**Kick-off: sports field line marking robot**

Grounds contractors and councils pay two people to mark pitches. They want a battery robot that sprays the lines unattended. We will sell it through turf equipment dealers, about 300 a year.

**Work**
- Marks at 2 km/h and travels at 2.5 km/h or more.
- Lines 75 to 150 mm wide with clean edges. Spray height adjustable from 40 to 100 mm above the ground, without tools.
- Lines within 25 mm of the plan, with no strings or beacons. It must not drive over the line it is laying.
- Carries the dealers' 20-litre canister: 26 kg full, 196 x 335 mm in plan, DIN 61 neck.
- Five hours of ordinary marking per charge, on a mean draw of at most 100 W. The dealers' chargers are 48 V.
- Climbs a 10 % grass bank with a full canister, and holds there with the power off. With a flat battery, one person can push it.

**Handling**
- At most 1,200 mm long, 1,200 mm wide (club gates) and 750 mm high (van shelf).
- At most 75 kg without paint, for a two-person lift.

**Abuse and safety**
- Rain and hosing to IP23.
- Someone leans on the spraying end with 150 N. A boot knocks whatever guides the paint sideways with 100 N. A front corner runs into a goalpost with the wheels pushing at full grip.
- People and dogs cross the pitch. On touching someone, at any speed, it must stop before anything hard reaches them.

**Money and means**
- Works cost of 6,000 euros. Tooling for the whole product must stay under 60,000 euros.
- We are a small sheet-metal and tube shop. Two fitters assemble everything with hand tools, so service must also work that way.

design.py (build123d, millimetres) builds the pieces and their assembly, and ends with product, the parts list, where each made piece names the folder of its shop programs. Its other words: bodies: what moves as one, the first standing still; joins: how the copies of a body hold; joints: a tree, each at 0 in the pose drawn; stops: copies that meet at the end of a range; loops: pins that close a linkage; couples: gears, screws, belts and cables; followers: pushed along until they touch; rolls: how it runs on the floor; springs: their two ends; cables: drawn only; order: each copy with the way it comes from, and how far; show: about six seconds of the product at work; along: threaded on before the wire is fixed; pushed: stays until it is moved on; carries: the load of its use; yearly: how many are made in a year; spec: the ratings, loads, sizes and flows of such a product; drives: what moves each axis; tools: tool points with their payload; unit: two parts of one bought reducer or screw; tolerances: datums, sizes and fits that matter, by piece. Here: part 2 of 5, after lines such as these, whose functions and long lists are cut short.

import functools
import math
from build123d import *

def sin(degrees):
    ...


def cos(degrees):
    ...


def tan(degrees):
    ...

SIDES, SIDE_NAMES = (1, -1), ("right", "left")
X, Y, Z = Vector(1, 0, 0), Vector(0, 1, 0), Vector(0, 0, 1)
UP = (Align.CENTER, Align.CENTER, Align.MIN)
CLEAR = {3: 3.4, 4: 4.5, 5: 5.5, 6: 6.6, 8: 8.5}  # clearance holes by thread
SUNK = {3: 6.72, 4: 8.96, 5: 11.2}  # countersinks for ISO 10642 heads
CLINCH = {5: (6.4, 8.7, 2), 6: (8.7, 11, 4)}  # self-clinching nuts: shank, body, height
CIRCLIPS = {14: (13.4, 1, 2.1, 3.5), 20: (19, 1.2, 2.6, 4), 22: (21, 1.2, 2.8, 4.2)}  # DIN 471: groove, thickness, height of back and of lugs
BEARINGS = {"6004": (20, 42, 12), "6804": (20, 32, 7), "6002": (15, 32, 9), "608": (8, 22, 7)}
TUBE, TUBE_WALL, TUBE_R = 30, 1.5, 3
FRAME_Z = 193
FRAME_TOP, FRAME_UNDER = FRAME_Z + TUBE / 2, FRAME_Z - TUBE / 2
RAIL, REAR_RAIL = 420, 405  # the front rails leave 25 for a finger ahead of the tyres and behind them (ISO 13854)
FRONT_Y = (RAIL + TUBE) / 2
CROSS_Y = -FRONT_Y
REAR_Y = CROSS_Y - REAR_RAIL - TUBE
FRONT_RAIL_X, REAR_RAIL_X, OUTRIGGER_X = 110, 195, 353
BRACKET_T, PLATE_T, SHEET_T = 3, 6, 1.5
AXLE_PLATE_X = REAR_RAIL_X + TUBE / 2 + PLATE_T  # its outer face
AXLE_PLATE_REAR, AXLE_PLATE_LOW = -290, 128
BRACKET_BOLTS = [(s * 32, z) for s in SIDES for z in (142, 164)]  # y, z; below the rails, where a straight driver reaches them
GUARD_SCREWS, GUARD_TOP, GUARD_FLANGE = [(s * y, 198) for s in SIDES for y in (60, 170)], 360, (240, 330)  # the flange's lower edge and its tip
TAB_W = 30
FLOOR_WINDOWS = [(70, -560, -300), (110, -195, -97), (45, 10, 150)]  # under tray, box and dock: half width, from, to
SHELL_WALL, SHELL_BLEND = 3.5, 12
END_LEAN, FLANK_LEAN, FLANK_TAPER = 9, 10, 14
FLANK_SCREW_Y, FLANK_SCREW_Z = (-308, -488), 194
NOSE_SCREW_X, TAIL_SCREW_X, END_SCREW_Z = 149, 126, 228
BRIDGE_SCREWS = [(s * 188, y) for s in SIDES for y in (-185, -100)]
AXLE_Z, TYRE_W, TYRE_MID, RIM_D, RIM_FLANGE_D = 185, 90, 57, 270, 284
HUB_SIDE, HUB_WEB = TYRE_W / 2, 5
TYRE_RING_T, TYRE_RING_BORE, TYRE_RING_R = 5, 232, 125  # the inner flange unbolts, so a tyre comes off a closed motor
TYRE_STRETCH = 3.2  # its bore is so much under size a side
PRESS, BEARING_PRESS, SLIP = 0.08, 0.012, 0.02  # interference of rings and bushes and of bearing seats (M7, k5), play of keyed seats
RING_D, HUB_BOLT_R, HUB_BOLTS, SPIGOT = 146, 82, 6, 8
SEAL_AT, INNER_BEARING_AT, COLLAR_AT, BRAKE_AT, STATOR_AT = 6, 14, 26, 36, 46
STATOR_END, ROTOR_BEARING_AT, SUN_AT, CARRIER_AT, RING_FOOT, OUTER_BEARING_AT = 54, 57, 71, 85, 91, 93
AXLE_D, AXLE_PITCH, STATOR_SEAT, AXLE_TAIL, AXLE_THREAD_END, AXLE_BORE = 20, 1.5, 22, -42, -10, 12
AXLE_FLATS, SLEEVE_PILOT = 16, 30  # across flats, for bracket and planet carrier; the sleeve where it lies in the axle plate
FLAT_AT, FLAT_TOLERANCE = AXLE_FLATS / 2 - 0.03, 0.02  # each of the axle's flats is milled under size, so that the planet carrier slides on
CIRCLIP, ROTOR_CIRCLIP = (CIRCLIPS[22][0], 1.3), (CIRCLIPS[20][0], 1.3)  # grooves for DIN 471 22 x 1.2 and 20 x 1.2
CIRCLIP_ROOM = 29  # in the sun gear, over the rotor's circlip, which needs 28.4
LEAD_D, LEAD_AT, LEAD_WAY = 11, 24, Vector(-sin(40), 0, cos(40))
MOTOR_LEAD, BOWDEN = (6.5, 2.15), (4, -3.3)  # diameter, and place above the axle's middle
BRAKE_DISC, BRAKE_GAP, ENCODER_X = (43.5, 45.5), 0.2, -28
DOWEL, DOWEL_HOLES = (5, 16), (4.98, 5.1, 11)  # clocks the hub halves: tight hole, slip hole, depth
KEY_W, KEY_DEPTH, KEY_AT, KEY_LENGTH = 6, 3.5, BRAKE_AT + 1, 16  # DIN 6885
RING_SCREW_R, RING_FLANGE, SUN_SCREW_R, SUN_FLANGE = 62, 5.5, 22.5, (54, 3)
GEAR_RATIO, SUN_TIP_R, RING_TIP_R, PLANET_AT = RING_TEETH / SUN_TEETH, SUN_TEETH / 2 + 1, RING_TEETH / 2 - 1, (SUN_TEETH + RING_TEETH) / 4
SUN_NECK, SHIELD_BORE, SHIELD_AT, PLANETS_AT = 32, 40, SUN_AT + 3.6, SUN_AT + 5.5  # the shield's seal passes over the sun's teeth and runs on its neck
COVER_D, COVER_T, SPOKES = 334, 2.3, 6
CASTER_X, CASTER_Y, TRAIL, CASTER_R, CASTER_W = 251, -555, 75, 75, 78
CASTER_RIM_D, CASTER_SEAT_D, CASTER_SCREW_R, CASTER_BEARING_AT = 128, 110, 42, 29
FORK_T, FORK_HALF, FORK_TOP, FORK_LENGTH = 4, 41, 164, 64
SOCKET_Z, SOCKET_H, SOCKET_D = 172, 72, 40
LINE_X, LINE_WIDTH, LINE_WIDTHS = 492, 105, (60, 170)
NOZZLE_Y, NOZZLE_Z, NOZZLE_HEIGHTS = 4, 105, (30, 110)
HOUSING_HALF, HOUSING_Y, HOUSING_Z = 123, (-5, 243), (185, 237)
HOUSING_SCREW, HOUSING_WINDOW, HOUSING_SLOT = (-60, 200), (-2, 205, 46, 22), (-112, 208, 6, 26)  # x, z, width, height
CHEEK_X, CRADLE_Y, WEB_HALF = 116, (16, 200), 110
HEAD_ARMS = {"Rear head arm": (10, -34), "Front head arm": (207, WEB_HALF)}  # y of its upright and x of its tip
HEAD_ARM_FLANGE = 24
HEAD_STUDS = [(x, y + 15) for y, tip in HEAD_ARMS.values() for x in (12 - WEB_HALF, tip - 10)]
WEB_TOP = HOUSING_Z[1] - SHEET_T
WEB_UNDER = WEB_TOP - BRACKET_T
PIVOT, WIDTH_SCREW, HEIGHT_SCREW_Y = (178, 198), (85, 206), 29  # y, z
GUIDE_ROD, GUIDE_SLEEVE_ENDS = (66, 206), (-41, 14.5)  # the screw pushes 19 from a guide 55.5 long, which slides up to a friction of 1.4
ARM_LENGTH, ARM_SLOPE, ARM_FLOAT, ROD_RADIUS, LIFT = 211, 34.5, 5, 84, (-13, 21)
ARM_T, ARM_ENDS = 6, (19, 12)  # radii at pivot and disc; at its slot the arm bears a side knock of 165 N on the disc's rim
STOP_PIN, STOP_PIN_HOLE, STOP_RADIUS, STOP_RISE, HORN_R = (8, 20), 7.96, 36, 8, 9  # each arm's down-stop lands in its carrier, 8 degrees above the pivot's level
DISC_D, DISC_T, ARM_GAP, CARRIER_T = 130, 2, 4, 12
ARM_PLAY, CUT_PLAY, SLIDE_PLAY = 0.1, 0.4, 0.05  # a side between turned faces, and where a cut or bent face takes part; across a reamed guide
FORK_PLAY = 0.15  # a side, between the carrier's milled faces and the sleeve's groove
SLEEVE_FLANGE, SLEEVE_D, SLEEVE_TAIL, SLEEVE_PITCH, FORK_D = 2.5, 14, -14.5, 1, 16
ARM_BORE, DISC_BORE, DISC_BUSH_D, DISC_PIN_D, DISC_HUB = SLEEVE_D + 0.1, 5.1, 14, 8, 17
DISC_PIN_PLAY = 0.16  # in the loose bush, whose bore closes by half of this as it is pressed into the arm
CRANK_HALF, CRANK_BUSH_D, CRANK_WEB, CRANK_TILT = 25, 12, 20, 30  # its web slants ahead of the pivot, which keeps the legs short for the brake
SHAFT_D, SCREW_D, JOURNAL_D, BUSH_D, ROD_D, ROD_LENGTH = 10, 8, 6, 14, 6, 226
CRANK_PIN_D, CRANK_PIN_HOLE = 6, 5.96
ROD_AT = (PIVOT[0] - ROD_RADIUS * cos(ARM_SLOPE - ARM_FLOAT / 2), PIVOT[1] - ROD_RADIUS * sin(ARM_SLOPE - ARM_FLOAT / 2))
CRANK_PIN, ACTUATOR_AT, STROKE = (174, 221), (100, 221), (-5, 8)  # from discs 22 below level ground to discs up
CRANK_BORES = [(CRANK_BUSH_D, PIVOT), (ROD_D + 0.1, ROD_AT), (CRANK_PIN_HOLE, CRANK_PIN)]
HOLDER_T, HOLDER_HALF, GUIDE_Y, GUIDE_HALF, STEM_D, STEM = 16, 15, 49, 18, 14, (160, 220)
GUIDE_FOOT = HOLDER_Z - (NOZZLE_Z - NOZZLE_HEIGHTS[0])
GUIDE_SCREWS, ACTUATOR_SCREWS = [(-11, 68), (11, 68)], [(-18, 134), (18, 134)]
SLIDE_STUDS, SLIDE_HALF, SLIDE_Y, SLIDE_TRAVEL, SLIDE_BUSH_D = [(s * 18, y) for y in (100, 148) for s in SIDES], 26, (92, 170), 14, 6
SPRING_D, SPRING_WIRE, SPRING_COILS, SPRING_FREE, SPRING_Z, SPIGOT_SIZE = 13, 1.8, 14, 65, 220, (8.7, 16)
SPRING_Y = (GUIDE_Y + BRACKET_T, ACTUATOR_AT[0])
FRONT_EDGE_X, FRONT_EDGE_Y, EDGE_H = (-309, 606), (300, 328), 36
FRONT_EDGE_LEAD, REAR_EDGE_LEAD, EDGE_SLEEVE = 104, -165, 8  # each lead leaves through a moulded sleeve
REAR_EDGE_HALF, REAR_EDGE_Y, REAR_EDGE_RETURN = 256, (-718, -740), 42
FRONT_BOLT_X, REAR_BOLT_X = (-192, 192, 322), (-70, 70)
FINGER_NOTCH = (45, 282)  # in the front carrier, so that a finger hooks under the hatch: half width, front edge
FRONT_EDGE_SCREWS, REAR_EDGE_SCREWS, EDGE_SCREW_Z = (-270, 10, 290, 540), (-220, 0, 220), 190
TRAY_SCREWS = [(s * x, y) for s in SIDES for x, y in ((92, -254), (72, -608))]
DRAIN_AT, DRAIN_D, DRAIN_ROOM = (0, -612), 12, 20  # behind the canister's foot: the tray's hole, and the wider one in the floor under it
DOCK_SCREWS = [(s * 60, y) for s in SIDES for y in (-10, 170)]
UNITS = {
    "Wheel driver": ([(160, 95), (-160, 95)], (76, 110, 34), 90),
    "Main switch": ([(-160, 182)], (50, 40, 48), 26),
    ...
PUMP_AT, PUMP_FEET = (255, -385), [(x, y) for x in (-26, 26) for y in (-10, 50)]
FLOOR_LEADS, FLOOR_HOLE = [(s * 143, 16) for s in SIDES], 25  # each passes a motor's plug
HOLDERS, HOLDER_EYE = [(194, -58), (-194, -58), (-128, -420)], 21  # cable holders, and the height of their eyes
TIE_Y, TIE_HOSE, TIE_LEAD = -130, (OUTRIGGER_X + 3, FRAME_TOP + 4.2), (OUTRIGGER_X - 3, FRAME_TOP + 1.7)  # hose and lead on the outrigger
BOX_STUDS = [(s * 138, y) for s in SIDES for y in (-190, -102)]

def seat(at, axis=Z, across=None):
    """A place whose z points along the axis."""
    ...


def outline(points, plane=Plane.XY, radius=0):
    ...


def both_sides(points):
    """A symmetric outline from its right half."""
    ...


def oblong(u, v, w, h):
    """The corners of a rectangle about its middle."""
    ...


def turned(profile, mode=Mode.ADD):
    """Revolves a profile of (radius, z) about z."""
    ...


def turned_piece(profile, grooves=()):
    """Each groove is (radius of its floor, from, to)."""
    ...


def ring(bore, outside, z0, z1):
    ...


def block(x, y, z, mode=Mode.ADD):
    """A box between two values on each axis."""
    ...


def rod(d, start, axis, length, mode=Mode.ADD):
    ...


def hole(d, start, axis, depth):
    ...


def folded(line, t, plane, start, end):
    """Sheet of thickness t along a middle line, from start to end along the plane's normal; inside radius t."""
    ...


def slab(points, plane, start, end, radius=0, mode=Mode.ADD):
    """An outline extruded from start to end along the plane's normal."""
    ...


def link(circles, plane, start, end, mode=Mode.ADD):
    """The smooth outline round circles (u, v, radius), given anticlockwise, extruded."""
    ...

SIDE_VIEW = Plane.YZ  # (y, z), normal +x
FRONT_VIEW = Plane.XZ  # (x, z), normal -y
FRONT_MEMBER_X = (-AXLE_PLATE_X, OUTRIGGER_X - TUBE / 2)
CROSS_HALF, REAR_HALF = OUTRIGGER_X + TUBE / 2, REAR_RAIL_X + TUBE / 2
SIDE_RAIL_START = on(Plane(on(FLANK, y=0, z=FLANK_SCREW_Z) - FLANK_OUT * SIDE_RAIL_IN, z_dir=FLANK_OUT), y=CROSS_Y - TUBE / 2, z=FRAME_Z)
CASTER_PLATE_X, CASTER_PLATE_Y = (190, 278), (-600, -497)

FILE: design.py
def head_arm(name):
    """An angle welded to the outrigger, on which the spray head's cradle lies; x counts from the painted line."""
    t, (y, tip), root, knee = BRACKET_T, HEAD_ARMS[name], OUTRIGGER_X + TUBE / 2 - LINE_X, WEB_UNDER - 10
    with BuildPart() as part:
        folded([(y + t / 2, knee), (y + t / 2, WEB_UNDER - t / 2), (y + HEAD_ARM_FLANGE, WEB_UNDER - t / 2)], t, SIDE_VIEW, -WEB_HALF, tip)
        slab([
            (root, FRAME_UNDER), (root + 20, FRAME_UNDER), (root + 32, FRAME_TOP - 2), (tip, FRAME_TOP + 4), (tip, knee), (-WEB_HALF, knee), (root + 6, FRAME_TOP), (root, FRAME_TOP),
        ], FRONT_VIEW, -y - t, -y)
        for x, stud_y in HEAD_STUDS:
            hole(CLEAR[5] + 0.5, (x, stud_y, WEB_UNDER), -Z, t)
    return part.part


def make_rear_head_arm():
    return head_arm("Rear head arm")


def make_front_head_arm():
    return head_arm("Front head arm")


def make_tube_plug():
    with BuildPart() as part:
        slab(both_sides([(TUBE / 2, -TUBE / 2), (TUBE / 2, TUBE / 2)]), Plane.XY, 0, 2, TUBE_R)
        inner = TUBE / 2 - TUBE_WALL
        slab(both_sides([(inner, -inner), (inner, inner)]), Plane.XY, -10, 0, TUBE_R - TUBE_WALL)
        block((-11, 11), (-11, 11), (-10, 0), Mode.SUBTRACT)
    return part.part


def make_axle_plate():
    """The wheel goes in from below until its sleeve meets the slot's end; the axle bracket, bolted on from inboard, closes the slot."""
    end, half, slot = RAIL / 2, TUBE / 2 + 0.2, SLEEVE_PILOT / 2 + 0.3
    with BuildPart() as part:
        slab([
            (AXLE_PLATE_REAR, FRAME_UNDER - 14), (-end, AXLE_PLATE_LOW + 20), (-60, AXLE_PLATE_LOW), (-slot - 3, AXLE_PLATE_LOW), (-slot, AXLE_PLATE_LOW + 6), (-slot, AXLE_Z),
            (slot, AXLE_Z), (slot, AXLE_PLATE_LOW + 6), (slot + 3, AXLE_PLATE_LOW), (60, AXLE_PLATE_LOW), (end, AXLE_PLATE_LOW + 20), (end + TUBE, FRAME_UNDER - 14),
            (end + TUBE, FRAME_UNDER), (end, FRAME_UNDER), (end, FRAME_TOP), (-end, FRAME_TOP), (-end, FRAME_UNDER),
            (CROSS_Y - half, FRAME_UNDER), (CROSS_Y - half, FRAME_TOP - 5), (AXLE_PLATE_REAR, FRAME_TOP - 5),
        ], Plane.XY, 0, PLATE_T)
        for s in SIDES:  # lightening windows
            slab([(s * 58, AXLE_PLATE_LOW + 18), (s * 180, AXLE_PLATE_LOW + 34), (s * 180, FRAME_TOP - 20), (s * 58, FRAME_TOP - 20)], Plane.XY, 0, PLATE_T, 10, Mode.SUBTRACT)
        for d, places in ((2 * slot, [(0, AXLE_Z)]), (6, BRACKET_BOLTS), (5, GUARD_SCREWS)):
            with Locations(*places):
                Hole(d / 2)
    return part.part


def make_axle_bracket():
    """Clamped on the axle at the bench; the two flats in its hole take the motor's torque."""
    (y, low), _, _, (_, high) = BRACKET_BOLTS
    with BuildPart() as part:
        slab(both_sides([(y + 10, low - AXLE_Z - 10), (y + 10, high - AXLE_Z + 10), (20, FRAME_TOP - AXLE_Z - 4)]), Plane.XY, 0, PLATE_T, 6)
        with Locations(*[(y, z - AXLE_Z) for y, z in BRACKET_BOLTS]):
            Hole(CLEAR[6] / 2)
        with BuildSketch():
            Circle(AXLE_D / 2 + 0.15)
            Rectangle(AXLE_FLATS + 0.3, 40, mode=Mode.INTERSECT)
        extrude(amount=PLATE_T, mode=Mode.SUBTRACT)
    return part.part


def make_right_guard():  # keeps what the tyre throws off the electrics
    t, (knee, tip), low = SHEET_T, GUARD_FLANGE, GUARD_SCREWS[0][1] - 8
    wall, back, notch = AXLE_PLATE_X + t / 2, -RAIL / 2 - t / 2, SLEEVE_PILOT / 2 + 3
    with BuildPart() as part:
        folded([(wall, back + 20), (wall, back), (tip, back)], t, Plane.XY, knee, GUARD_TOP)
        slab([(back + 1.5 * t, low), (RAIL / 2 - 5, low), (RAIL / 2 - 5, 250), (90, GUARD_TOP), (back + 1.5 * t, GUARD_TOP)], SIDE_VIEW, AXLE_PLATE_X, AXLE_PLATE_X + t)
        hole(2 * notch, (AXLE_PLATE_X, 0, AXLE_Z + 1), X, t)
        for y, z in GUARD_SCREWS:
            hole(CLEAR[5], (AXLE_PLATE_X, y, z), X, t)
    return part.part


def make_left_guard():
    with BuildPart() as part:
        add(mirror(make_right_guard(), Plane.YZ, mode=Mode.PRIVATE))
    return part.part


def make_caster_plate():
    with BuildPart() as part:
        slab([(CASTER_PLATE_X[i], CASTER_PLATE_Y[j]) for i, j in ((0, 0), (1, 0), (1, 1), (0, 1))], Plane.XY, -PLATE_T / 2, PLATE_T / 2, 6)
        hole(SOCKET_D + 0.4, (CASTER_X, CASTER_Y, -PLATE_T / 2), Z, PLATE_T)
    return part.part


def unit_screws(name):
    places, _, pitch = UNITS[name]
    wide = name in ("Main switch", "Release base")
    return [(x + s * pitch / 2 * wide, y + s * pitch / 2 * (not wide)) for x, y in places for s in SIDES]


UNIT_SCREWS = [p for name in UNITS for p in unit_screws(name)] + [(PUMP_AT[0] + x, PUMP_AT[1] + y) for x, y in PUMP_FEET] + DOCK_SCREWS + HOLDERS
FLOOR_NUTS = TRAY_SCREWS + BRIDGE_SCREWS


def make_floor():
    edge = lambda y: (SIDE_RAIL_START.X + (y - SIDE_RAIL_START.Y) * tan(FLANK_TAPER) - 9, y)
    side, neck = AXLE_PLATE_X - PLATE_T / 2, CASTER_PLATE_X[0] - 2
    with BuildPart() as part:
        slab(both_sides([
            (neck, REAR_Y + TUBE / 2), (neck, CASTER_PLATE_Y[1] + 2), edge(CASTER_PLATE_Y[1] + 2), edge(CROSS_Y - 5), (side, CROSS_Y - 5), (side, RAIL / 2 + 3),
        ]), Plane.XY, 0, SHEET_T, 3)
        for half, y0, y1 in FLOOR_WINDOWS:
            slab(both_sides([(half, y0), (half, y1)]), Plane.XY, 0, SHEET_T, 15, Mode.SUBTRACT)
        for d, places in ((CLEAR[5], UNIT_SCREWS + BOX_STUDS), (CLINCH[5][0], FLOOR_NUTS), (FLOOR_HOLE, FLOOR_LEADS), (DRAIN_ROOM, [DRAIN_AT])):
            with Locations(*places):
                Hole(d / 2)
    return part.part


def make_grommet(bore, seat_d):
    r, t = seat_d / 2, SHEET_T
    return turned_piece([(bore / 2, -1.5), (r + 2, -1.5), (r + 2, 0), (r, 0), (r, t), (r + 2, t), (r + 2, t + 1.5), (bore / 2, t + 1.5)])


def make_cable_holder():
    with BuildPart() as part:
        rod(18, (0, -2.5, HOLDER_EYE), Y, 5)
        Cylinder(8, HOLDER_EYE - 8, align=UP)
        hole(15, (0, -8, HOLDER_EYE), Y, 16)
        hole(5, (0, 0, 0), Z, 10)
    return part.part


def make_cable_tie():
    """Round the outrigger, the paint hose and the actuator's lead."""
    reach = TUBE / 2 - TUBE_R
    corners = [(OUTRIGGER_X + u * reach, FRAME_Z + v * reach, TUBE_R) for u, v in ((-1, 1), (-1, -1), (1, -1), (1, 1))]
    with BuildPart() as part:
        for grow, mode in ((1.2, Mode.ADD), (0, Mode.SUBTRACT)):
            link([(x, z, r + grow) for x, z, r in [*corners, (*TIE_HOSE, 4.1)]], FRONT_VIEW, -2.4, 2.4, mode)
    return part.part


def tab_foot(lean, screw_z):
    """The frame's top, seen from where a screw leaves the shell's inside."""
    return FRAME_TOP - screw_z + SHELL_WALL * sin(lean)


def shell_tab(lean, screw_z, reach, way):
    """The shell bears on the origin; x points out. The foot lies on the frame, the leg goes up (1) or down (-1)."""
    out, up = Vector(cos(lean), sin(lean)), Vector(-sin(lean), cos(lean))
    middle, foot = out * (-BRACKET_T / 2), tab_foot(lean, screw_z) + BRACKET_T / 2
    heel = middle + up * ((foot - middle.Y) / up.Y)
    with BuildPart() as part:
        folded([(-reach, foot), tuple(heel)[:2], tuple(middle + up * (9.5 * way))[:2]], BRACKET_T, FRONT_VIEW, -TAB_W / 2, TAB_W / 2)
        hole(CLINCH[6][0], (0, 0, 0), (-out.X, 0, -out.Y), BRACKET_T)
    return part.part


def make_side_tab():
    return shell_tab(FLANK_LEAN, FLANK_SCREW_Z, 32, -1)


def make_end_tab():
    return shell_tab(END_LEAN, END_SCREW_Z, 36, 1)


def bumper_carrier(face, root, plan, bolts, screws, cable):
    """A folded angle: its top lies on the frame, its face carries the safety edge."""
    way = math.copysign(1, face)
    with BuildPart() as part:
        folded([(root, FRAME_TOP + BRACKET_T / 2), (face - way * BRACKET_T / 2, FRAME_TOP + BRACKET_T / 2), (face - way * BRACKET_T / 2, FRAME_UNDER)], BRACKET_T, SIDE_VIEW, -700, 700)
        slab(plan, Plane.XY, 150, 250, 4, Mode.INTERSECT)
        for x, y in bolts:
            hole(CLEAR[6], (x, y, FRAME_TOP), Z, BRACKET_T)
        for d, x in [*[(CLEAR[5], x) for x in screws], (EDGE_SLEEVE + 0.5, cable)]:
            hole(d, (x, face, EDGE_SCREW_Z), Y * -way, BRACKET_T)
    return part.part


def make_front_carrier():
    """Ahead of the spray head its top is 48 deep at the root, and bears 1.9 kN at the tip."""
    face, root, ear, (half, notch) = FRONT_EDGE_Y[0], RAIL / 2 + 5, NOSE_SCREW_X + TAB_W / 2 + 8, FINGER_NOTCH
    left, right, horn = FRONT_EDGE_X[0] + 18, FRONT_EDGE_X[1] - 18, FRONT_MEMBER_X[1] + 8
    plan = [
        (left, face + 10), (left, face - 20), (-REAR_HALF, face - 20), (-REAR_HALF, root), (-ear, root), (-ear, 266), (-half, 266), (-half, notch), (half, notch), (half, 266), (ear, 266), (ear, root),
        (horn, root), (horn, face - 48), (right - 90, face - 44), (right, face - 24), (right, face + 10),
    ]
    return bumper_carrier(face, root - 5, plan, [(x, FRONT_Y) for x in FRONT_BOLT_X], FRONT_EDGE_SCREWS, FRONT_EDGE_LEAD)


def make_rear_carrier():
    face, root, ear = REAR_EDGE_Y[0], REAR_Y + TUBE / 2 - 3, TAIL_SCREW_X - TAB_W / 2 - 8
    plan = both_sides([(REAR_EDGE_HALF - 20, face - 10), (REAR_EDGE_HALF - 20, face + 20), (ear, face + 20), (ear, root)])
    return bumper_carrier(face, root + 5, plan, [(x, REAR_Y) for x in REAR_BOLT_X], REAR_EDGE_SCREWS, REAR_EDGE_LEAD)


def make_front_edge():
    (left, right), (back, front) = FRONT_EDGE_X, FRONT_EDGE_Y
    with BuildPart() as part:
        with BuildSketch(Plane.XY.offset(FRAME_UNDER - 1)) as plan:
            with BuildLine():
                Polyline((left, back - 10), (left + 16, back - 10), (left + 16, back), (right - 16, back), (right - 16, back - 10), (right, back - 10), (right, front - 12), (right - 60, front), (left + 60, front), (left, front - 12), close=True)
            make_face()
            fillet(plan.vertices().group_by(Axis.Y)[-2], 12)
            fillet(plan.vertices().group_by(Axis.Y)[-1], 150)
        extrude(amount=EDGE_H)
        for x in FRONT_EDGE_SCREWS:
            hole(5, (x, back, EDGE_SCREW_Z), Y, 10)
        rod(EDGE_SLEEVE, (FRONT_EDGE_LEAD, back, EDGE_SCREW_Z), -Y, 6)
    return part.part


def make_rear_edge():
    (back, face), half, turn = REAR_EDGE_Y, REAR_EDGE_HALF, REAR_EDGE_RETURN
    with BuildPart() as part:
        with BuildSketch(Plane.XY.offset(FRAME_TOP - 2 - EDGE_H)) as plan:
            with BuildLine():
                Polyline(*both_sides([(half, face), (half + turn, face + turn), (half + turn - 15.5, face + turn + 15.5), (half - 9, back)]), close=True)
            make_face()
            fillet(plan.vertices().group_by(Axis.Y)[0], 60)
        extrude(amount=EDGE_H)
        for x in REAR_EDGE_SCREWS:
            hole(5, (x, back, EDGE_SCREW_Z), -Y, 10)
        rod(EDGE_SLEEVE, (REAR_EDGE_LEAD, back, EDGE_SCREW_Z), Y, 6)
    return part.part


# ---------------------------------------------------------------- drive wheel with its geared hub motor

HUB_IN, HUB_OUT = TYRE_MID - HUB_SIDE, TYRE_MID + HUB_SIDE
HUB_BOLT_PLACES, RING_SCREWS, TYRE_RING_SCREWS = (
    [(r * cos(360 * (k + 0.5) / HUB_BOLTS), r * sin(360 * (k + 0.5) / HUB_BOLTS)) for k in range(HUB_BOLTS)] for r in (HUB_BOLT_R, RING_SCREW_R, TYRE_RING_R)
)
DOWEL_AT = (HUB_BOLT_R, 0)
SUN_SCREWS = [(SUN_SCREW_R * cos(a), SUN_SCREW_R * sin(a)) for a in (0, 120, 240)]
AXLE_END = OUTER_BEARING_AT + BEARINGS["6002"][2]
SEAT_R, ROTOR_SEAT_R, JOURNAL_R = (STATOR_SEAT - SLIP) / 2, (AXLE_D - SLIP) / 2, (BEARINGS["6002"][0] - SLIP) / 2
AXLE = [
    (AXLE_BORE / 2, AXLE_TAIL), (AXLE_D / 2 - 1.2, AXLE_TAIL), (AXLE_D / 2, AXLE_TAIL + 1.2), (AXLE_D / 2, COLLAR_AT), (13, COLLAR_AT), (13, BRAKE_AT),
    (SEAT_R, BRAKE_AT), (SEAT_R, ROTOR_BEARING_AT - 0.4), (SEAT_R - 0.4, ROTOR_BEARING_AT), (ROTOR_SEAT_R, ROTOR_BEARING_AT), (ROTOR_SEAT_R, OUTER_BEARING_AT - 0.6), (AXLE_D / 2 - 0.3, OUTER_BEARING_AT),
    (JOURNAL_R, OUTER_BEARING_AT), (JOURNAL_R, AXLE_END - 1), (JOURNAL_R - 0.5, AXLE_END), (0, AXLE_END), (0, LEAD_AT + 4 + AXLE_BORE / 2 * tan(20)), (AXLE_BORE / 2, LEAD_AT + 4),
]
CIRCLIP_GROOVES = [(d / 2, at, at + width) for (d, width), at in ((CIRCLIP, STATOR_END), (ROTOR_CIRCLIP, SUN_AT))]
FLATS = [(AXLE_TAIL, 1 - PLATE_T), (CARRIER_AT, OUTER_BEARING_AT)]  # from, to
SEAL_BORE, SEAL_D, SEAL_W = 25, 35, 7
AXLE_SLEEVE = [
    (AXLE_D / 2 + SLIP, -PLATE_T), (SLEEVE_PILOT / 2 - 0.5, -PLATE_T), (SLEEVE_PILOT / 2, 0.5 - PLATE_T), (SLEEVE_PILOT / 2, 4), (SEAL_BORE / 2, 4),
    (SEAL_BORE / 2, INNER_BEARING_AT - 0.9), (SEAL_BORE / 2 - 0.4, INNER_BEARING_AT), (AXLE_D / 2 + SLIP, INNER_BEARING_AT),
]
# The hub halves are drawn with the tyre's middle at z = 0 and their flat side below it.
HUB_FLOOR = HUB_WEB - HUB_SIDE
HUB_WALL = (RING_D / 2 - 4.5, RING_D / 2 + 5.5)  # radii of the motor housing's wall at its rim
O_RING = (RING_D - 3.2, 2)


def hub_casting(bore_r, boss_out, boss_in, rim_z, pad_z, side_z, rim_r, stock=0):
    """Side disc, tyre seat, motor housing and bearing boss, with 2 degrees of draft; stock is added where it is machined."""
    seat_r, side, floor, top = RIM_D / 2, side_z - stock, side_z + HUB_WEB, rim_z + stock
    draft = lambda z: (z - floor) * tan(2)
    with BuildPart() as part:
        with BuildSketch(Plane.XZ) as section:
            with BuildLine():
                Polyline(
                    (0, boss_out - stock), (27 + stock, boss_out - stock), (27 + stock * 1.2, side), (rim_r + stock, side), *[(rim_r + stock * 0.9, floor)] * (rim_r + stock > seat_r),
                    (seat_r, floor), (seat_r - draft(-1), -1), (seat_r - draft(-1) - 4, -1), (seat_r - 2 * draft(-1) - 4, floor),
                    (HUB_WALL[1] + draft(top), floor), (HUB_WALL[1], top), (bore_r, top), (bore_r - draft(top), floor),
                    (29, floor), (29 - draft(boss_in + stock), boss_in + stock), (0, boss_in + stock), close=True,
                )
            make_face()
            fillet([v for v in section.vertices() if abs(v.Y - floor) < 0.01 and 20 < v.X < seat_r - 1], 3)
            if rim_r > seat_r:
                fillet(section.vertices().sort_by_distance((seat_r, floor))[0], 2)
        revolve(axis=Axis.Z)
        with Locations(*[(x, y, floor - 2) for x, y in [*HUB_BOLT_PLACES, DOWEL_AT]]):
            Cone(6.5 + draft(top + 2), 6.5, top + 2 - floor, align=UP)
        if pad_z:  # pads for the ring gear, which run into the wall
            with Locations((0, 0, floor - 2)), PolarLocations(RING_SCREW_R + 4.5, HUB_BOLTS, 180 / HUB_BOLTS):
                Cone(11.8, 11.4, pad_z + stock + 2 - floor, align=UP)
        else:  # bosses for the tyre ring's screws, which run into the tyre seat
            with Locations(*[(x, y, floor - 2) for x, y in TYRE_RING_SCREWS]):
                Cone(6.5, 6, TYRE_RING_DEPTHS[1] + 5 - HUB_WEB, align=UP)
    return part.part


END_FLOAT = 0.2  # of the hub on its bearings
INNER_HUB = (HUB_WALL[0], SEAL_AT - TYRE_MID, COLLAR_AT - TYRE_MID, SPIGOT, None, TYRE_RING_T - HUB_SIDE, RIM_D / 2)
OUTER_HUB = (HUB_WALL[0] + 2.5, TYRE_MID - AXLE_END - 6, TYRE_MID - OUTER_BEARING_AT, 0, TYRE_MID - RING_FOOT, -HUB_SIDE, RIM_FLANGE_D / 2)
O_RING_GROOVE = (RING_D / 2 - 1.6, 2.6, 5.2)  # radius, from, to
HUB_BOLT_DEPTHS, TYRE_RING_DEPTHS = (14, 17), (12.5, 14)  # tapped, drilled


def bearing_bore(size, bottom, bore, shoulder, top):
    r = (BEARINGS[size][1] - BEARING_PRESS) / 2
    return [(0, bottom), (bore / 2, bottom), (bore / 2, shoulder), (r, shoulder), (r, top - 0.5), (r + 0.5, top), (0, top)]


INNER_HUB_BORE = bearing_bore("6004", INNER_HUB[1], SEAL_D, INNER_BEARING_AT - TYRE_MID, INNER_HUB[2])
OUTER_HUB_BORE = bearing_bore("6002", TYRE_MID - AXLE_END - 1.5, 28, TYRE_MID - AXLE_END - END_FLOAT, OUTER_HUB[2])
OUTER_HUB_SEAT = [(0, OUTER_HUB[4]), (RING_D / 2, OUTER_HUB[4]), (RING_D / 2, -1), (RING_D / 2 + 0.5, 0), (0, 0)]
SPIGOT_R = RING_D / 2 - 0.03

INNER_HUB_SPIGOT = [
    (95, 0), (SPIGOT_R, 0), (SPIGOT_R, O_RING_GROOVE[1]), O_RING_GROOVE[:2], O_RING_GROOVE[::2], (SPIGOT_R, O_RING_GROOVE[2]), (SPIGOT_R, SPIGOT - 1), (SPIGOT_R - 0.5, SPIGOT), (95, SPIGOT),
]


def make_inner_hub():
    with BuildPart() as part:
        add(hub_casting(*INNER_HUB))
        turned(INNER_HUB_BORE, Mode.SUBTRACT)
        turned(INNER_HUB_SPIGOT, Mode.SUBTRACT)
        for x, y in HUB_BOLT_PLACES:
            hole(CLEAR[5], (x, y, 0), -Z, HUB_SIDE)
        hole(DOWEL_HOLES[1], (*DOWEL_AT, 0), -Z, DOWEL_HOLES[2])
        for x, y in TYRE_RING_SCREWS:
            for d, depth in zip((5, 4.2), TYRE_RING_DEPTHS):
                hole(d, (x, y, INNER_HUB[5]), Z, depth)
    return part.part


def make_tyre_ring():
    with BuildPart() as part:
        ring(TYRE_RING_BORE, RIM_FLANGE_D, -TYRE_RING_T, 0)
        with Locations(*TYRE_RING_SCREWS):
            CounterSinkHole(CLEAR[5] / 2, SUNK[5] / 2, TYRE_RING_T, 90)
    return part.part


def make_outer_hub():
    with BuildPart() as part:
        add(hub_casting(*OUTER_HUB))
        turned(OUTER_HUB_BORE, Mode.SUBTRACT)
        turned(OUTER_HUB_SEAT, Mode.SUBTRACT)
        for x, y in HUB_BOLT_PLACES:
            for d, depth in zip((5, 4.2), HUB_BOLT_DEPTHS):
                hole(d, (x, y, 0), -Z, depth)
        hole(DOWEL_HOLES[0], (*DOWEL_AT, 0), -Z, DOWEL_HOLES[2])
        with Locations(*[seat((x, y, -HUB_SIDE), -Z) for x, y in RING_SCREWS]):
            CounterSinkHole(CLEAR[4] / 2, SUNK[4] / 2, HUB_SIDE + OUTER_HUB[4], 90)
    return part.part


def make_axle():
    with BuildPart() as part:
        add(turned_piece(AXLE, CIRCLIP_GROOVES))
        for start, end in FLATS:
            for s in SIDES:
                block((s * FLAT_AT, s * 12), (-12, 12), (start, end), Mode.SUBTRACT)
        hole(LEAD_D, (0, 0, LEAD_AT), LEAD_WAY, 30)
        with BuildSketch(Plane((STATOR_SEAT / 2 - KEY_DEPTH, 0, KEY_AT + KEY_LENGTH / 2), x_dir=Z, z_dir=X)):
            SlotOverall(KEY_LENGTH, KEY_W)
        extrude(amount=KEY_DEPTH, mode=Mode.SUBTRACT)
    return part.part


def make_axle_sleeve():
    """Clamped between the axle bracket and the inner bearing; it carries the axle plate, and the seal runs on it."""
    return turned_piece(AXLE_SLEEVE)


def make_axle_gland():
    """Seals the motor's lead and the brake's release cable in the hollow axle."""
    with BuildPart() as part:
        turned([(0, -2), (7.5, -2), (7.5, 0), (AXLE_BORE / 2 + 0.5, 0), (AXLE_BORE / 2 + 0.5, 10), (0, 10)])
        for d, y in (MOTOR_LEAD, BOWDEN):
            hole(d, (0, y, -2), Z, 12)
    return part.part


def make_stator_key():
    with BuildPart() as part:
        with BuildSketch():
            SlotOverall(KEY_LENGTH, KEY_W)
        extrude(amount=KEY_W)
    return part.part


def keyway(z0, z1):
    block((0, STATOR_SEAT / 2 + KEY_W - KEY_DEPTH + 0.3), (-KEY_W / 2, KEY_W / 2), (z0, z1), Mode.SUBTRACT)


def make_brake():
    """Its springs clamp the disc between armature and counter-plate, so the rotor takes no thrust."""
    bore, armature, plate, end = STATOR_SEAT / 2, BRAKE_DISC[0] - BRAKE_GAP, BRAKE_DISC[1] + BRAKE_GAP, STATOR_AT + 2.4
    with BuildPart() as part:
        turned([(bore, BRAKE_AT), (58, BRAKE_AT), (58, armature), (42, armature), (42, plate), (55.5, plate), (55.5, end), (17.5, end), (17.5, STATOR_AT), (bore, STATOR_AT)])
        keyway(BRAKE_AT, STATOR_AT)
        block((ENCODER_X - 5, 0), (-LEAD_D / 2, LEAD_D / 2), (BRAKE_AT, end), Mode.SUBTRACT)  # way of the leads
    return part.part


def brake_dogs(play, mode=Mode.ADD):
    """Four dogs with chamfered tips, on which the disc floats."""
    half, tip = 4 + play, STATOR_AT + 6 + 3 * play
    for a in range(0, 360, 90):
        view = Plane((0, 0, 0), x_dir=(-sin(a), cos(a), 0), z_dir=(cos(a), sin(a), 0))
        slab(both_sides([(half, BRAKE_DISC[1]), (half, tip - 1.5), (half - 1.5, tip)]), view, 62.5 - play, 64.5, mode=mode)


def make_brake_disc():
    (back, face), bore = BRAKE_DISC, 64.1
    with BuildPart() as part:
        turned([(44, back), (66, back), (66, STATOR_AT + 6), (bore + 0.6, STATOR_AT + 6), (bore, STATOR_AT + 5), (bore, face), (44, face)])
        brake_dogs(0)
    return part.part


def make_stator():
    bore = STATOR_SEAT / 2
    with BuildPart() as part:
        turned([(bore, STATOR_AT), (17, STATOR_AT), (17, 49), (56, 49), (56, 67), (36, 67), (36, STATOR_END), (bore, STATOR_END)])
        keyway(STATOR_AT, STATOR_END)
        with Locations((0, 0, STATOR_END)), PolarLocations(49, 18):  # winding slots
            Box(12, 3, 13, align=UP, mode=Mode.SUBTRACT)
        for s in SIDES:
            hole(3, (ENCODER_X, s * 8, STATOR_END), -Z, 5)
        with BuildSketch(Plane.XY.offset(STATOR_END)):  # way of the encoder's lead and the windings' ends
            with Locations((ENCODER_X + 2.5, 0)):
                SlotOverall(15, 8)
        extrude(amount=-5, mode=Mode.SUBTRACT)
    return part.part


def make_rotor():
    """Its bearings are pressed in between a lip and the sun gear's flange, and slide onto the axle, where a circlip holds them."""
    bore, pilot, lip = (BEARINGS["6804"][1] - BEARING_PRESS) / 2, SUN_FLANGE[0] / 2, ROTOR_BEARING_AT - 1
    with BuildPart() as part:
        turned([
            (56.5, STATOR_AT + 2), (64, STATOR_AT + 2), (64, SUN_AT), (pilot + 2, SUN_AT), (pilot + 2, SUN_AT + 2), (pilot, SUN_AT + 2), (pilot, SUN_AT), (bore, SUN_AT),
            (bore, ROTOR_BEARING_AT), (14.5, ROTOR_BEARING_AT), (14.5, lip), (20, lip), (20, 68), (56.5, 68),
        ])
        brake_dogs(0.1, Mode.SUBTRACT)
        for x, y in SUN_SCREWS:
            hole(3, (x, y, SUN_AT), -Z, 3)
    return part.part


def make_encoder_ring():
    with BuildPart() as part:
        ring(40.05, 47, ROTOR_BEARING_AT, ROTOR_BEARING_AT + 4)
    return part.part


def make_encoder_head():
    with BuildPart() as part:
        block((ENCODER_X - 5, ENCODER_X + 4), (-12, 12), (STATOR_END, STATOR_END + 5))
        for s in SIDES:
            hole(CLEAR[3], (ENCODER_X, s * 8, STATOR_END), Z, 5)
            hole(6.2, (ENCODER_X, s * 8, STATOR_END + 1.5), Z, 5)
    return part.part


def make_sun_gear():
    """Drawn over the tips of its teeth. The neck behind them is wider, and leads the shield's seal on."""
    flange, top, neck, room, floor = (SUN_FLANGE[0] - SLIP) / 2, SUN_AT + SUN_FLANGE[1], SUN_NECK / 2, CIRCLIP_ROOM / 2, SUN_AT + 1.8
    with BuildPart() as part:
        turned([
            (room, SUN_AT), (flange, SUN_AT), (flange, top), (neck, top), (neck, PLANETS_AT - 1), (neck - 0.5, PLANETS_AT - 0.3), (SUN_TIP_R, PLANETS_AT - 0.3),
            (SUN_TIP_R, CARRIER_AT - 1.2), (SUN_TIP_R - 0.7, CARRIER_AT - 0.5), (10.4, CARRIER_AT - 0.5), (10.4, floor), (room, floor),
        ])
        with Locations(*[(x, y, top) for x, y in SUN_SCREWS]):
            CounterSinkHole(CLEAR[3] / 2, SUNK[3] / 2, SUN_FLANGE[1], 90)
    return part.part


def make_sun_seal():
    """A rubber lip, moulded onto the edge of the ring gear's shield."""
    lip, edge, z = SUN_NECK / 2 - 0.15, SHIELD_BORE / 2, SHIELD_AT
    return turned_piece([(lip, z), (edge, z), (edge, z + 1), (edge + 1.5, z + 1), (edge + 1.5, z + 1.5), (lip + 1.5, z + 1.5), (lip, z + 0.6)])


def make_planet_carrier():
    """Its bore has two flats, which pass the wheel's torque to the axle. The planets are drawn at the roots of their teeth."""
    end = OUTER_BEARING_AT - 0.1
    with BuildPart() as part:
        turned([(0, CARRIER_AT), (50, CARRIER_AT), (50, CARRIER_AT + 4), (16, CARRIER_AT + 4), (16, end - 0.5), (10.3, end - 0.5), (10.3, end), (0, end)])
        with Locations((0, 0, PLANETS_AT)), PolarLocations(PLANET_AT, 3, 60):
            Cylinder(PLANET_AT - SUN_TIP_R - 0.25, CARRIER_AT - PLANETS_AT - 0.5, align=UP)
            Cylinder(5, CARRIER_AT - PLANETS_AT + 0.5, align=UP)
        with BuildSketch(Plane.XY.offset(CARRIER_AT)):
            Circle(AXLE_D / 2 + SLIP)
            Rectangle(AXLE_FLATS + 2 * SLIP, 30, mode=Mode.INTERSECT)
        extrude(amount=10, mode=Mode.SUBTRACT)
        chamfer(part.faces().filter_by(Plane.XY).filter_by_position(Axis.Z, CARRIER_AT, CARRIER_AT)[0].edges().filter_by_position(Axis.X, -9, 9).filter_by_position(Axis.Y, -11, 11), 0.6)
    return part.part


def make_ring_gear():
    """Drawn over the tips of its teeth. Its shield and seal keep the grease from the brake; its flange is screwed from outside the hub."""
    r, bore, flange = (RING_D - SLIP) / 2, SHIELD_BORE / 2, RING_FOOT - RING_FLANGE
    with BuildPart() as part:
        turned([(bore, SHIELD_AT), (r, SHIELD_AT), (r, RING_FOOT - 0.6), (r - 0.6, RING_FOOT), (56, RING_FOOT), (56, flange), (RING_TIP_R, flange), (RING_TIP_R, SHIELD_AT + 1), (bore, SHIELD_AT + 1)])
        for x, y in RING_SCREWS:
            hole(4, (x, y, flange), Z, RING_FLANGE)
    return part.part


def make_shaft_seal():
    lip, case = SEAL_BORE / 2, SEAL_D / 2 + 0.1
    return turned_piece([(lip, 0), (case, 0), (case, SEAL_W), (case - 1.5, SEAL_W), (case - 1.5, 1.5), (lip + 2, 1.5), (lip + 2, 5), (lip, 5)])


def tread(r, w, count, depth, width, rows):
    """Cross grooves in staggered rows."""
    for k in range(rows):
        with Locations((0, 0, (k + 0.5) * w / rows - w / 2)), PolarLocations(r, count, k % 2 * 180 / count):
            Box(2 * depth, width, w / rows + 0.2, mode=Mode.SUBTRACT)


def make_tyre():
    seat_r, lip = RIM_D / 2, RIM_FLANGE_D / 2 + 0.5
    half = [(seat_r - 1.4 - TYRE_STRETCH, 0), (seat_r - TYRE_STRETCH, -HUB_FLOOR - 2), (seat_r + 2, -HUB_FLOOR), (lip, -HUB_FLOOR), (lip, TYRE_W / 2), (AXLE_Z - 10, TYRE_W / 2), (AXLE_Z - 3, TYRE_W / 2 - 4), (AXLE_Z, TYRE_W / 2 - 14)]
    with BuildPart() as part:
        turned([*half, *[(r, -z) for r, z in reversed(half[1:])]])
        tread(AXLE_Z, TYRE_W, 30, 4, 9, 2)
    return part.part


@functools.cache
def cover_form(inset):
    """The wheel cover as a solid: a dished face with a raised cap and spokes. inset 0 is its outer face."""
    t, rim = COVER_T - inset, COVER_D / 2
    with BuildPart() as part:
        turned([(0, -10), (rim + 8, -10), (rim + 8, t), (rim - 2 + t / 3, t), (rim - 8 + t / 3, 5 + t), (rim - 12, 5 + t), (104, t), (54 + t / 2, t), (45 + t / 2, 14 + t), (0, 14 + t)])
        fillet(part.edges().group_by(Axis.Z)[-1].filter_by(GeomType.CIRCLE), 4 + t)
        for k in range(SPOKES):
            add(cover_spoke(t).rotate(Axis.Z, 360 * k / SPOKES))
    return part.part


@functools.cache
def cover_spoke(t):
    with BuildPart() as part:
        with BuildSketch(Plane.XY.offset(-1)):
            add(outline([(60, -22), (156, -37), (156, 37), (60, 22)], radius=12))
            offset(amount=t / cos(22))
        extrude(amount=18, taper=22)
        split(bisect_by=Plane((66, 0, 13 + t), z_dir=(sin(6), 0, cos(6))), keep=Keep.BOTTOM)
        fillet(part.faces().sort_by(Axis.Z)[-1].edges(), 3 + t)
    return part.part


def make_wheel_cover():
    with BuildPart() as part:
        add(cover_form(0))
        add(cover_form(COVER_T), mode=Mode.SUBTRACT)
        Cylinder(COVER_D / 2, 30, align=UP, mode=Mode.INTERSECT)
    return part.part


# ---------------------------------------------------------------- caster

STEM_THREAD, STEM_TOP, STEM_HOLE, SWIVEL_W = SOCKET_Z + SOCKET_H + 2, SOCKET_Z + SOCKET_H + 21, 16, BEARINGS["6002"][2]
STEM_FOOT, STEM_STEP = FORK_TOP - FORK_T - 1, SOCKET_Z + SOCKET_H - 1
CASTER_STEM = [
    (0, STEM_FOOT), (STEM_HOLE / 2 - 0.8, STEM_FOOT), (STEM_HOLE / 2 - 0.3, STEM_FOOT + 0.5), (STEM_HOLE / 2 - 0.3, FORK_TOP), (12.5, FORK_TOP), (12.5, SOCKET_Z - 3), (10.2, SOCKET_Z - 3), (10.2, SOCKET_Z),
    (JOURNAL_R, SOCKET_Z), (JOURNAL_R, STEM_STEP - 0.5), (JOURNAL_R - 0.5, STEM_STEP), (6, STEM_STEP), (6, STEM_TOP - 1.2), (4.8, STEM_TOP), (0, STEM_TOP),
]
SWIVEL_SEAT, RIM_SEAT = (BEARINGS["6002"][1] - BEARING_PRESS) / 2, (BEARINGS["608"][1] - PRESS) / 2  # radii
CASTER_SOCKET = [
    (16.5, 0), (SOCKET_D / 2 - 0.5, 0), (SOCKET_D / 2, 0.5), (SOCKET_D / 2, SOCKET_H - 0.5), (SOCKET_D / 2 - 0.5, SOCKET_H), (16.5, SOCKET_H), (SWIVEL_SEAT, SOCKET_H - 0.5),
    (SWIVEL_SEAT, SOCKET_H - SWIVEL_W), (14.5, SOCKET_H - SWIVEL_W), (14.5, SWIVEL_W), (SWIVEL_SEAT, SWIVEL_W), (SWIVEL_SEAT, 0.5),
]
RIM_WALL, RIM_FACE = 3, CASTER_W / 2
RIM_FILLET = RIM_WALL / 2  # where tyre seat and bearing boss meet the face
CASTER_SCREWS = [(CASTER_SCREW_R * cos(a), CASTER_SCREW_R * sin(a)) for a in (45, 225)]
RIM_WELLS = [*[((x, y), 4, CLEAR[4]) for x, y in CASTER_SCREWS], *[((-x, y), 13, 3.3) for x, y in CASTER_SCREWS]]  # place, floor, hole
SPACERS = {"Stem spacer": (15.5, 20.4, SOCKET_H - 2 * SWIVEL_W), "Stem collar": (12.5, 20.4, 3), "Wheel spacer": (8.3, 12, 2 * CASTER_BEARING_AT), "Fork spacer": (8.3, 12, FORK_HALF - CASTER_BEARING_AT - 7)}


def make_caster_fork():
    cheek, top, knee = FORK_HALF + FORK_T / 2, FORK_TOP - FORK_T / 2, FORK_TOP - 16
    with BuildPart() as part:
        folded([(-cheek, knee), (-cheek, top), (cheek, top), (cheek, knee)], FORK_T, FRONT_VIEW, -FORK_LENGTH / 2, FORK_LENGTH / 2)
        for x in (FORK_HALF, -FORK_HALF - FORK_T):
            with BuildSketch(SIDE_VIEW.offset(x)):
                with BuildLine():
                    nose = [(-TRAIL + 25 * cos(a), CASTER_R + 25 * sin(a)) for a in (135, 225, 315)]
                    ThreePointArc(*nose)
                    Polyline(nose[2], (FORK_LENGTH / 2, knee - 2), (FORK_LENGTH / 2, knee), (-FORK_LENGTH / 2, knee), nose[0])
                make_face()
            extrude(amount=FORK_T)
        for d, y, z in ((CLEAR[8], -TRAIL, CASTER_R), (5.5, -28, 136), (5.5, 6, 136)):
            hole(d, (-60, y, z), X, 120)
        hole(STEM_HOLE, (0, 0, FORK_TOP), -Z, FORK_T)
    return part.part


def make_caster_stem():
    with BuildPart() as part:
        turned(CASTER_STEM)
    return part.part


def make_caster_socket():
    with BuildPart() as part:
        turned(CASTER_SOCKET)
    return part.part


def make_spacer(name):
    bore, outside, length = SPACERS[name]
    with BuildPart() as part:
        ring(bore, outside, 0, length)
    return part.part


def rim_wells(mode):
    for (x, y), floor, _ in RIM_WELLS:
        with Locations((x, y, floor)):
            Cone(4.1, 4.1 + (RIM_FACE - floor) * tan(1), RIM_FACE - floor, align=UP, mode=mode)


def make_caster_rim(bearing=RIM_SEAT):
    """Half a rim; two meet at z = 0, each screwed to the other twice. The bearing's seat is bored after moulding."""
    seat_r, under = CASTER_SEAT_D / 2, RIM_FACE - RIM_WALL
    draft = under * tan(1)
    with BuildPart() as part:
        turned([
            (bearing + 0.5, RIM_FACE), (CASTER_RIM_D / 2 - 1, RIM_FACE), (CASTER_RIM_D / 2, RIM_FACE - 1), (CASTER_RIM_D / 2, under), (seat_r, under), (seat_r - draft, 0), (seat_r - draft - 2, 0), (seat_r - 2 * draft - 2, under),
            (RIM_SEAT + 3.2, under), (RIM_SEAT + 3, CASTER_BEARING_AT - 2.5), (8.5, CASTER_BEARING_AT - 2.5), (8.5, CASTER_BEARING_AT), (bearing, CASTER_BEARING_AT), (bearing, under),
        ])
        fillet([e for e in part.edges().filter_by(GeomType.CIRCLE) if abs(e.arc_center.Z - under) < 0.01 and RIM_SEAT + 1 < e.radius < seat_r + 1], RIM_FILLET)
        for (x, y), floor, d in RIM_WELLS:
            with Locations((x, y, 0)):
                Cone(5.9, 5.9 + draft, under, align=UP)
            hole(d, (x, y, 0), Z, floor)
        rim_wells(Mode.SUBTRACT)
    return part.part


def make_caster_tyre():
    seat_r, lip, under = CASTER_SEAT_D / 2, CASTER_RIM_D / 2 + 0.3, RIM_FACE - RIM_WALL
    half = [(seat_r - under * tan(1), 0), (seat_r - RIM_FILLET * tan(1), under - RIM_FILLET), (seat_r + RIM_FILLET, under), (lip, under), (lip, RIM_FACE - 0.5), (CASTER_R - 5, RIM_FACE - 1.5), (CASTER_R - 1.5, RIM_FACE - 6), (CASTER_R, RIM_FACE - 16)]
    with BuildPart() as part:
        turned([*half, *[(r, -z) for r, z in reversed(half[1:])]])
        tread(CASTER_R, CASTER_W, 20, 2, 4, 3)
    return part.part


# ---------------------------------------------------------------- spray head


def make_spray_housing():
    (rear, front), (low, top), t = HOUSING_Y, HOUSING_Z, SHEET_T
    flat, side, mid, knee = HOUSING_HALF - 2 * t, HOUSING_HALF - t / 2, top - t / 2, top - 2 * t - 1
    with BuildPart() as part:
        folded([(rear - 16, mid - 16), (rear, mid), (front - t / 2, mid), (front - t / 2, low)], t, SIDE_VIEW, 1 - flat, flat - 1)
        folded([(-side, knee), (-side, mid), (side, mid), (side, knee)], t, FRONT_VIEW, -(front - 2 * t - 1), -(rear + 2))
        for x in (HOUSING_HALF - t, -HOUSING_HALF):
            slab([(rear + 2, knee), (rear - 3, knee - 1), (rear - 18, top - 20), (rear + 10, low), (front - t - 0.3, low), (front - t - 0.3, knee - 1), (front - 2 * t - 1, knee)], SIDE_VIEW, x, x + t)
        with BuildSketch(SIDE_VIEW.offset(HOUSING_HALF - t)):  # the housing drops over the width screw
            with Locations((WIDTH_SCREW[0], WIDTH_SCREW[1] - 20)):
                SlotOverall(47, 7, rotation=90)
        extrude(amount=t, mode=Mode.SUBTRACT)
        slab(both_sides([(9, rear - 30), (9, NOZZLE_Y + 10)]), Plane.XY, low, top, 4, Mode.SUBTRACT)
        for window in (HOUSING_WINDOW, HOUSING_SLOT):
            slab(oblong(*window), FRONT_VIEW, -front, t - front, 2, Mode.SUBTRACT)
        hole(CLEAR[5], (HOUSING_SCREW[0], front, HOUSING_SCREW[1]), -Y, t)
        hole(7, (0, HEIGHT_SCREW_Y, top), -Z, t)
        (rear_arm, _), (front_arm, _) = HEAD_ARMS.values()
        for y0, y1 in ((rear - 30, rear_arm), (front_arm - 2, front_arm)):  # notches for the head's arms
            block((-HOUSING_HALF, t - HOUSING_HALF), (y0, y1 + BRACKET_T + 2), (low, FRAME_TOP + 2), Mode.SUBTRACT)
    return part.part


def make_housing_latch():
    """Snaps into the housing's front and catches under the cradle's tab; drawn shut, in one piece."""
    _, _, w, h = HOUSING_WINDOW
    with BuildPart() as part:
        slab(oblong(0, 0, w + 4, h + 4), Plane.XY, 0, 1.5, 3)
        slab(oblong(0, 0, w - 0.2, h - 0.2), Plane.XY, -10, 0, 2)
        for s in SIDES:  # its spring tabs
            block((s * (w / 2 - 2), s * w / 2), (-5, 5), (-9, 0), Mode.SUBTRACT)
            slab([(s * (w / 2 + x), z) for x, z in ((-1.1, -9), (-0.1, -9), (0.5, -SHEET_T), (-0.5, -SHEET_T))], FRONT_VIEW, -4, 4)
        slab(oblong(0, 0, w - 6, h - 6), Plane.XY, -6, 1.5, 1, Mode.SUBTRACT)
        slab(oblong(-5, 0, w / 2, h - 9), Plane.XY, -6, 1, 1)
    return part.part


def make_head_cradle(bush_d=BUSH_D):
    t, (rear, front), nose = BRACKET_T, CRADLE_Y, HEAD_ARMS["Front head arm"][0] + HEAD_ARM_FLANGE
    cheek, web, low = CHEEK_X + t / 2, WEB_TOP - t / 2, HOUSING_Z[0] + 1
    face, (screw_x, screw_z) = HOUSING_Y[1] - SHEET_T, HOUSING_SCREW
    with BuildPart() as part:
        folded([(-cheek, low), (-cheek, web), (cheek, web), (cheek, low)], t, FRONT_VIEW, -front, -rear)
        block((-WEB_HALF, WEB_HALF), (front, nose), (WEB_UNDER, WEB_TOP))
        folded([(nose, web), (face - t / 2, web), (face - t / 2, low + 2)], t, SIDE_VIEW, screw_x - 16, screw_x + 16)
        catch = HOUSING_WINDOW[1] + HOUSING_WINDOW[3] / 2 + CUT_PLAY
        block((screw_x, HOUSING_WINDOW[0] + 10), (face - t, face), (catch, WEB_UNDER - 2 * t))
        hole(CLINCH[5][0], (screw_x, face, screw_z), -Y, t)
        for y, z in (PIVOT, WIDTH_SCREW, GUIDE_ROD):
            hole(bush_d, (-130, y, z), X, 260)
            block((-130, 130), (y - 3.3, y + 3.3), (low, z), Mode.SUBTRACT)
        for d, places in ((JOURNAL_D + CUT_PLAY, [(0, HEIGHT_SCREW_Y)]), (4, GUIDE_SCREWS + SLIDE_STUDS), (5, HEAD_STUDS)):
            for x, y in places:
                hole(d, (x, y, WEB_TOP), -Z, t)
    return part.part


def make_nozzle_guide():
    t = BRACKET_T
    with BuildPart() as part:
        folded([(HEIGHT_SCREW_Y - 10, GUIDE_FOOT - t / 2), (GUIDE_Y + t / 2, GUIDE_FOOT - t / 2), (GUIDE_Y + t / 2, WEB_UNDER - t / 2), (GUIDE_Y + 28, WEB_UNDER - t / 2)], t, SIDE_VIEW, -GUIDE_HALF, GUIDE_HALF)
        hole(JOURNAL_D + CUT_PLAY, (0, HEIGHT_SCREW_Y, GUIDE_FOOT), -Z, t)
        hole(SPIGOT_SIZE[0], (0, GUIDE_Y, SPRING_Z), Y, t)
        for x, y in GUIDE_SCREWS:
            hole(CLEAR[4], (x, y, WEB_UNDER), -Z, t)
    return part.part


def make_actuator_slide():  # the ends of its slots are its stops
    with BuildPart() as part:
        slab(both_sides([(SLIDE_HALF, y) for y in SLIDE_Y]), Plane.XY, -BRACKET_T, 0, 3)
        with BuildSketch():
            with Locations(*[(x, y + SLIDE_TRAVEL / 2) for x, y in SLIDE_STUDS]):
                SlotOverall(SLIDE_TRAVEL + SLIDE_BUSH_D, SLIDE_BUSH_D + CUT_PLAY, rotation=90)
        extrude(amount=-BRACKET_T, mode=Mode.SUBTRACT)
        for x, y in ACTUATOR_SCREWS:
            hole(4, (x, y, 0), -Z, BRACKET_T)
    return part.part


SLIDE_NECK = BRACKET_T + 0.4
SLIDE_BUSH = [(2.1, 0), (SLIDE_BUSH_D / 2 - 0.3, 0), (SLIDE_BUSH_D / 2, 0.3), (SLIDE_BUSH_D / 2, SLIDE_NECK), (5.5, SLIDE_NECK), (5.5, SLIDE_NECK + 1.6), (2.1, SLIDE_NECK + 1.6)]


def make_slide_bush():  # its nut clamps it to the cradle, and leaves the slide free
    return turned_piece(SLIDE_BUSH)


def make_overload_spring():
    return washer(SPRING_D - 2 * SPRING_WIRE, SPRING_D, 0, SPRING_Y[1] - SPRING_Y[0])


def make_actuator_case():
    top, ear = WEB_UNDER - BRACKET_T - ACTUATOR_AT[1], ACTUATOR_SCREWS[0][1] - ACTUATOR_AT[0]
    with BuildPart() as part:
        block((-12, 12), (0, 40), (-8, top))
        block((-24, 24), (ear - 8, ear + 6), (top - BRACKET_T, top))
        block((-6.5, 6.5), (40, 62), (-6.5, 6.5))
        rod(SPIGOT_SIZE[0], (0, 0, SPRING_Z - ACTUATOR_AT[1]), -Y, SPIGOT_SIZE[1])
        hole(9.1, (0, 62, 0), -Y, 32)
        for x, _ in ACTUATOR_SCREWS:
            hole(CLEAR[4], (x, ear, top), -Z, BRACKET_T)
    return part.part


def make_actuator_rod():  # its nut only pushes it, so the discs can draw it out as they ride up over a bump
    gap = CRANK_PIN_D / 2 + 0.05
    with BuildPart() as part:
        rod(9, (0, -6, 0), -Y, 32)
        block((-4.5, 4.5), (-6.5, 6.5), (-5, 7.5))
        block((-4.5, 4.5), (-gap, gap), (-5, 4), Mode.SUBTRACT)  # the fork drops over the crank's pin
    return part.part


CRANK_VIEW = Plane((0, *PIVOT), x_dir=X, z_dir=(0, sin(CRANK_TILT), cos(CRANK_TILT)))  # its y points to the web


def make_lift_crank():
    t, side, web = BRACKET_T, CRANK_HALF - BRACKET_T / 2, CRANK_WEB
    with BuildPart() as part:
        folded([(-side, 0), (-side, web), (side, web), (side, 0)], t, CRANK_VIEW, -11, 11)
        for x in (CRANK_HALF - t, -CRANK_HALF):
            link([(*ROD_AT, 8), (*PIVOT, 10), (*CRANK_PIN, 7)], SIDE_VIEW, x, x + t)
        for d, (y, z) in CRANK_BORES:
            hole(d, (-40, y, z), X, 80)
    return part.part


HORN_ANGLE = ARM_SLOPE - LIFT[0] + STOP_RISE
HORN_AT = (STOP_RADIUS * cos(HORN_ANGLE), -STOP_RADIUS * sin(HORN_ANGLE))
ARM_SEATS = [(ARM_BORE, (0, 0)), (DISC_BUSH_D, (ARM_LENGTH, 0)), (STOP_PIN_HOLE, HORN_AT)]


def make_disc_arm():
    """The pivot is the origin and the disc lies along x. It hangs on the lift rod by the end of a slot, which lets it rise without the other arm."""
    width, top = ROD_D + 2 * CUT_PLAY, ARM_T / 2
    half = ARM_FLOAT / 2 - math.degrees(CUT_PLAY / ROD_RADIUS)
    with BuildPart() as part:
        link([(0, 0, ARM_ENDS[0]), (ARM_LENGTH, 0, ARM_ENDS[1])], Plane.XY, -top, top)
        link([(0, 0, ARM_ENDS[0] - 2), (*HORN_AT, HORN_R), (STOP_RADIUS, 0, 14)], Plane.XY, -top, top)  # horn for the stop pin
        for d, at in ARM_SEATS:
            hole(d, (*at, -top), Z, ARM_T)
        with BuildSketch(Plane.XY.offset(-top)):
            with BuildLine(mode=Mode.PRIVATE) as arc:
                CenterArc((0, 0), ROD_RADIUS, -half, 2 * half)
            SlotArc(arc.line.edge(), width)
        extrude(amount=ARM_T, mode=Mode.SUBTRACT)
    return part.part


def make_disc():
    with BuildPart() as part:
        ring(DISC_BORE, DISC_D, 0, DISC_T)
    return part.part


SLEEVE_R, BUSH_R, SLIDE_R, HUB_R = (SLEEVE_D + PRESS) / 2, (BUSH_D + PRESS) / 2, (SHAFT_D + SLIDE_PLAY) / 2, (DISC_BUSH_D + PRESS) / 2
DISC_BUSH = [  # counted from the disc's inner face
    (DISC_PIN_D / 2, DISC_HUB), (HUB_R - 0.7, DISC_HUB), (HUB_R, DISC_HUB - 0.7), (HUB_R, ARM_GAP), (10, ARM_GAP), (10, DISC_T + ARM_PLAY), (DISC_PIN_D / 2, DISC_T + ARM_PLAY),
]
DISC_GROOVE = (CIRCLIPS[DISC_BUSH_D][0] / 2, ARM_GAP + ARM_T, ARM_GAP + ARM_T + 1.1)  # DIN 471 14 x 1
DISC_PIN = (5, DISC_PIN_D - DISC_PIN_PLAY, DISC_HUB + ARM_PLAY - DISC_T)  # thread, outside, length

DISC_PIN_LEAD = 0.4  # on the end that enters the bush
FORK_GROOVE = (FORK_D / 2, SLEEVE_FLANGE, SLEEVE_FLANGE + CARRIER_T + 2 * FORK_PLAY)
SLEEVE_END = FORK_GROOVE[2] + 2
ARM_SLEEVE = [  # counted from the arm's outer face; a nut clamps the arm on it, and the carrier's fork moves it along the pivot shaft
    (SLIDE_R, SLEEVE_TAIL), (SLEEVE_D / 2 - 0.7, SLEEVE_TAIL), (SLEEVE_D / 2, SLEEVE_TAIL + 0.7), (SLEEVE_D / 2, 0), (12, 0), (12, SLEEVE_END), (SLIDE_R, SLEEVE_END),
]
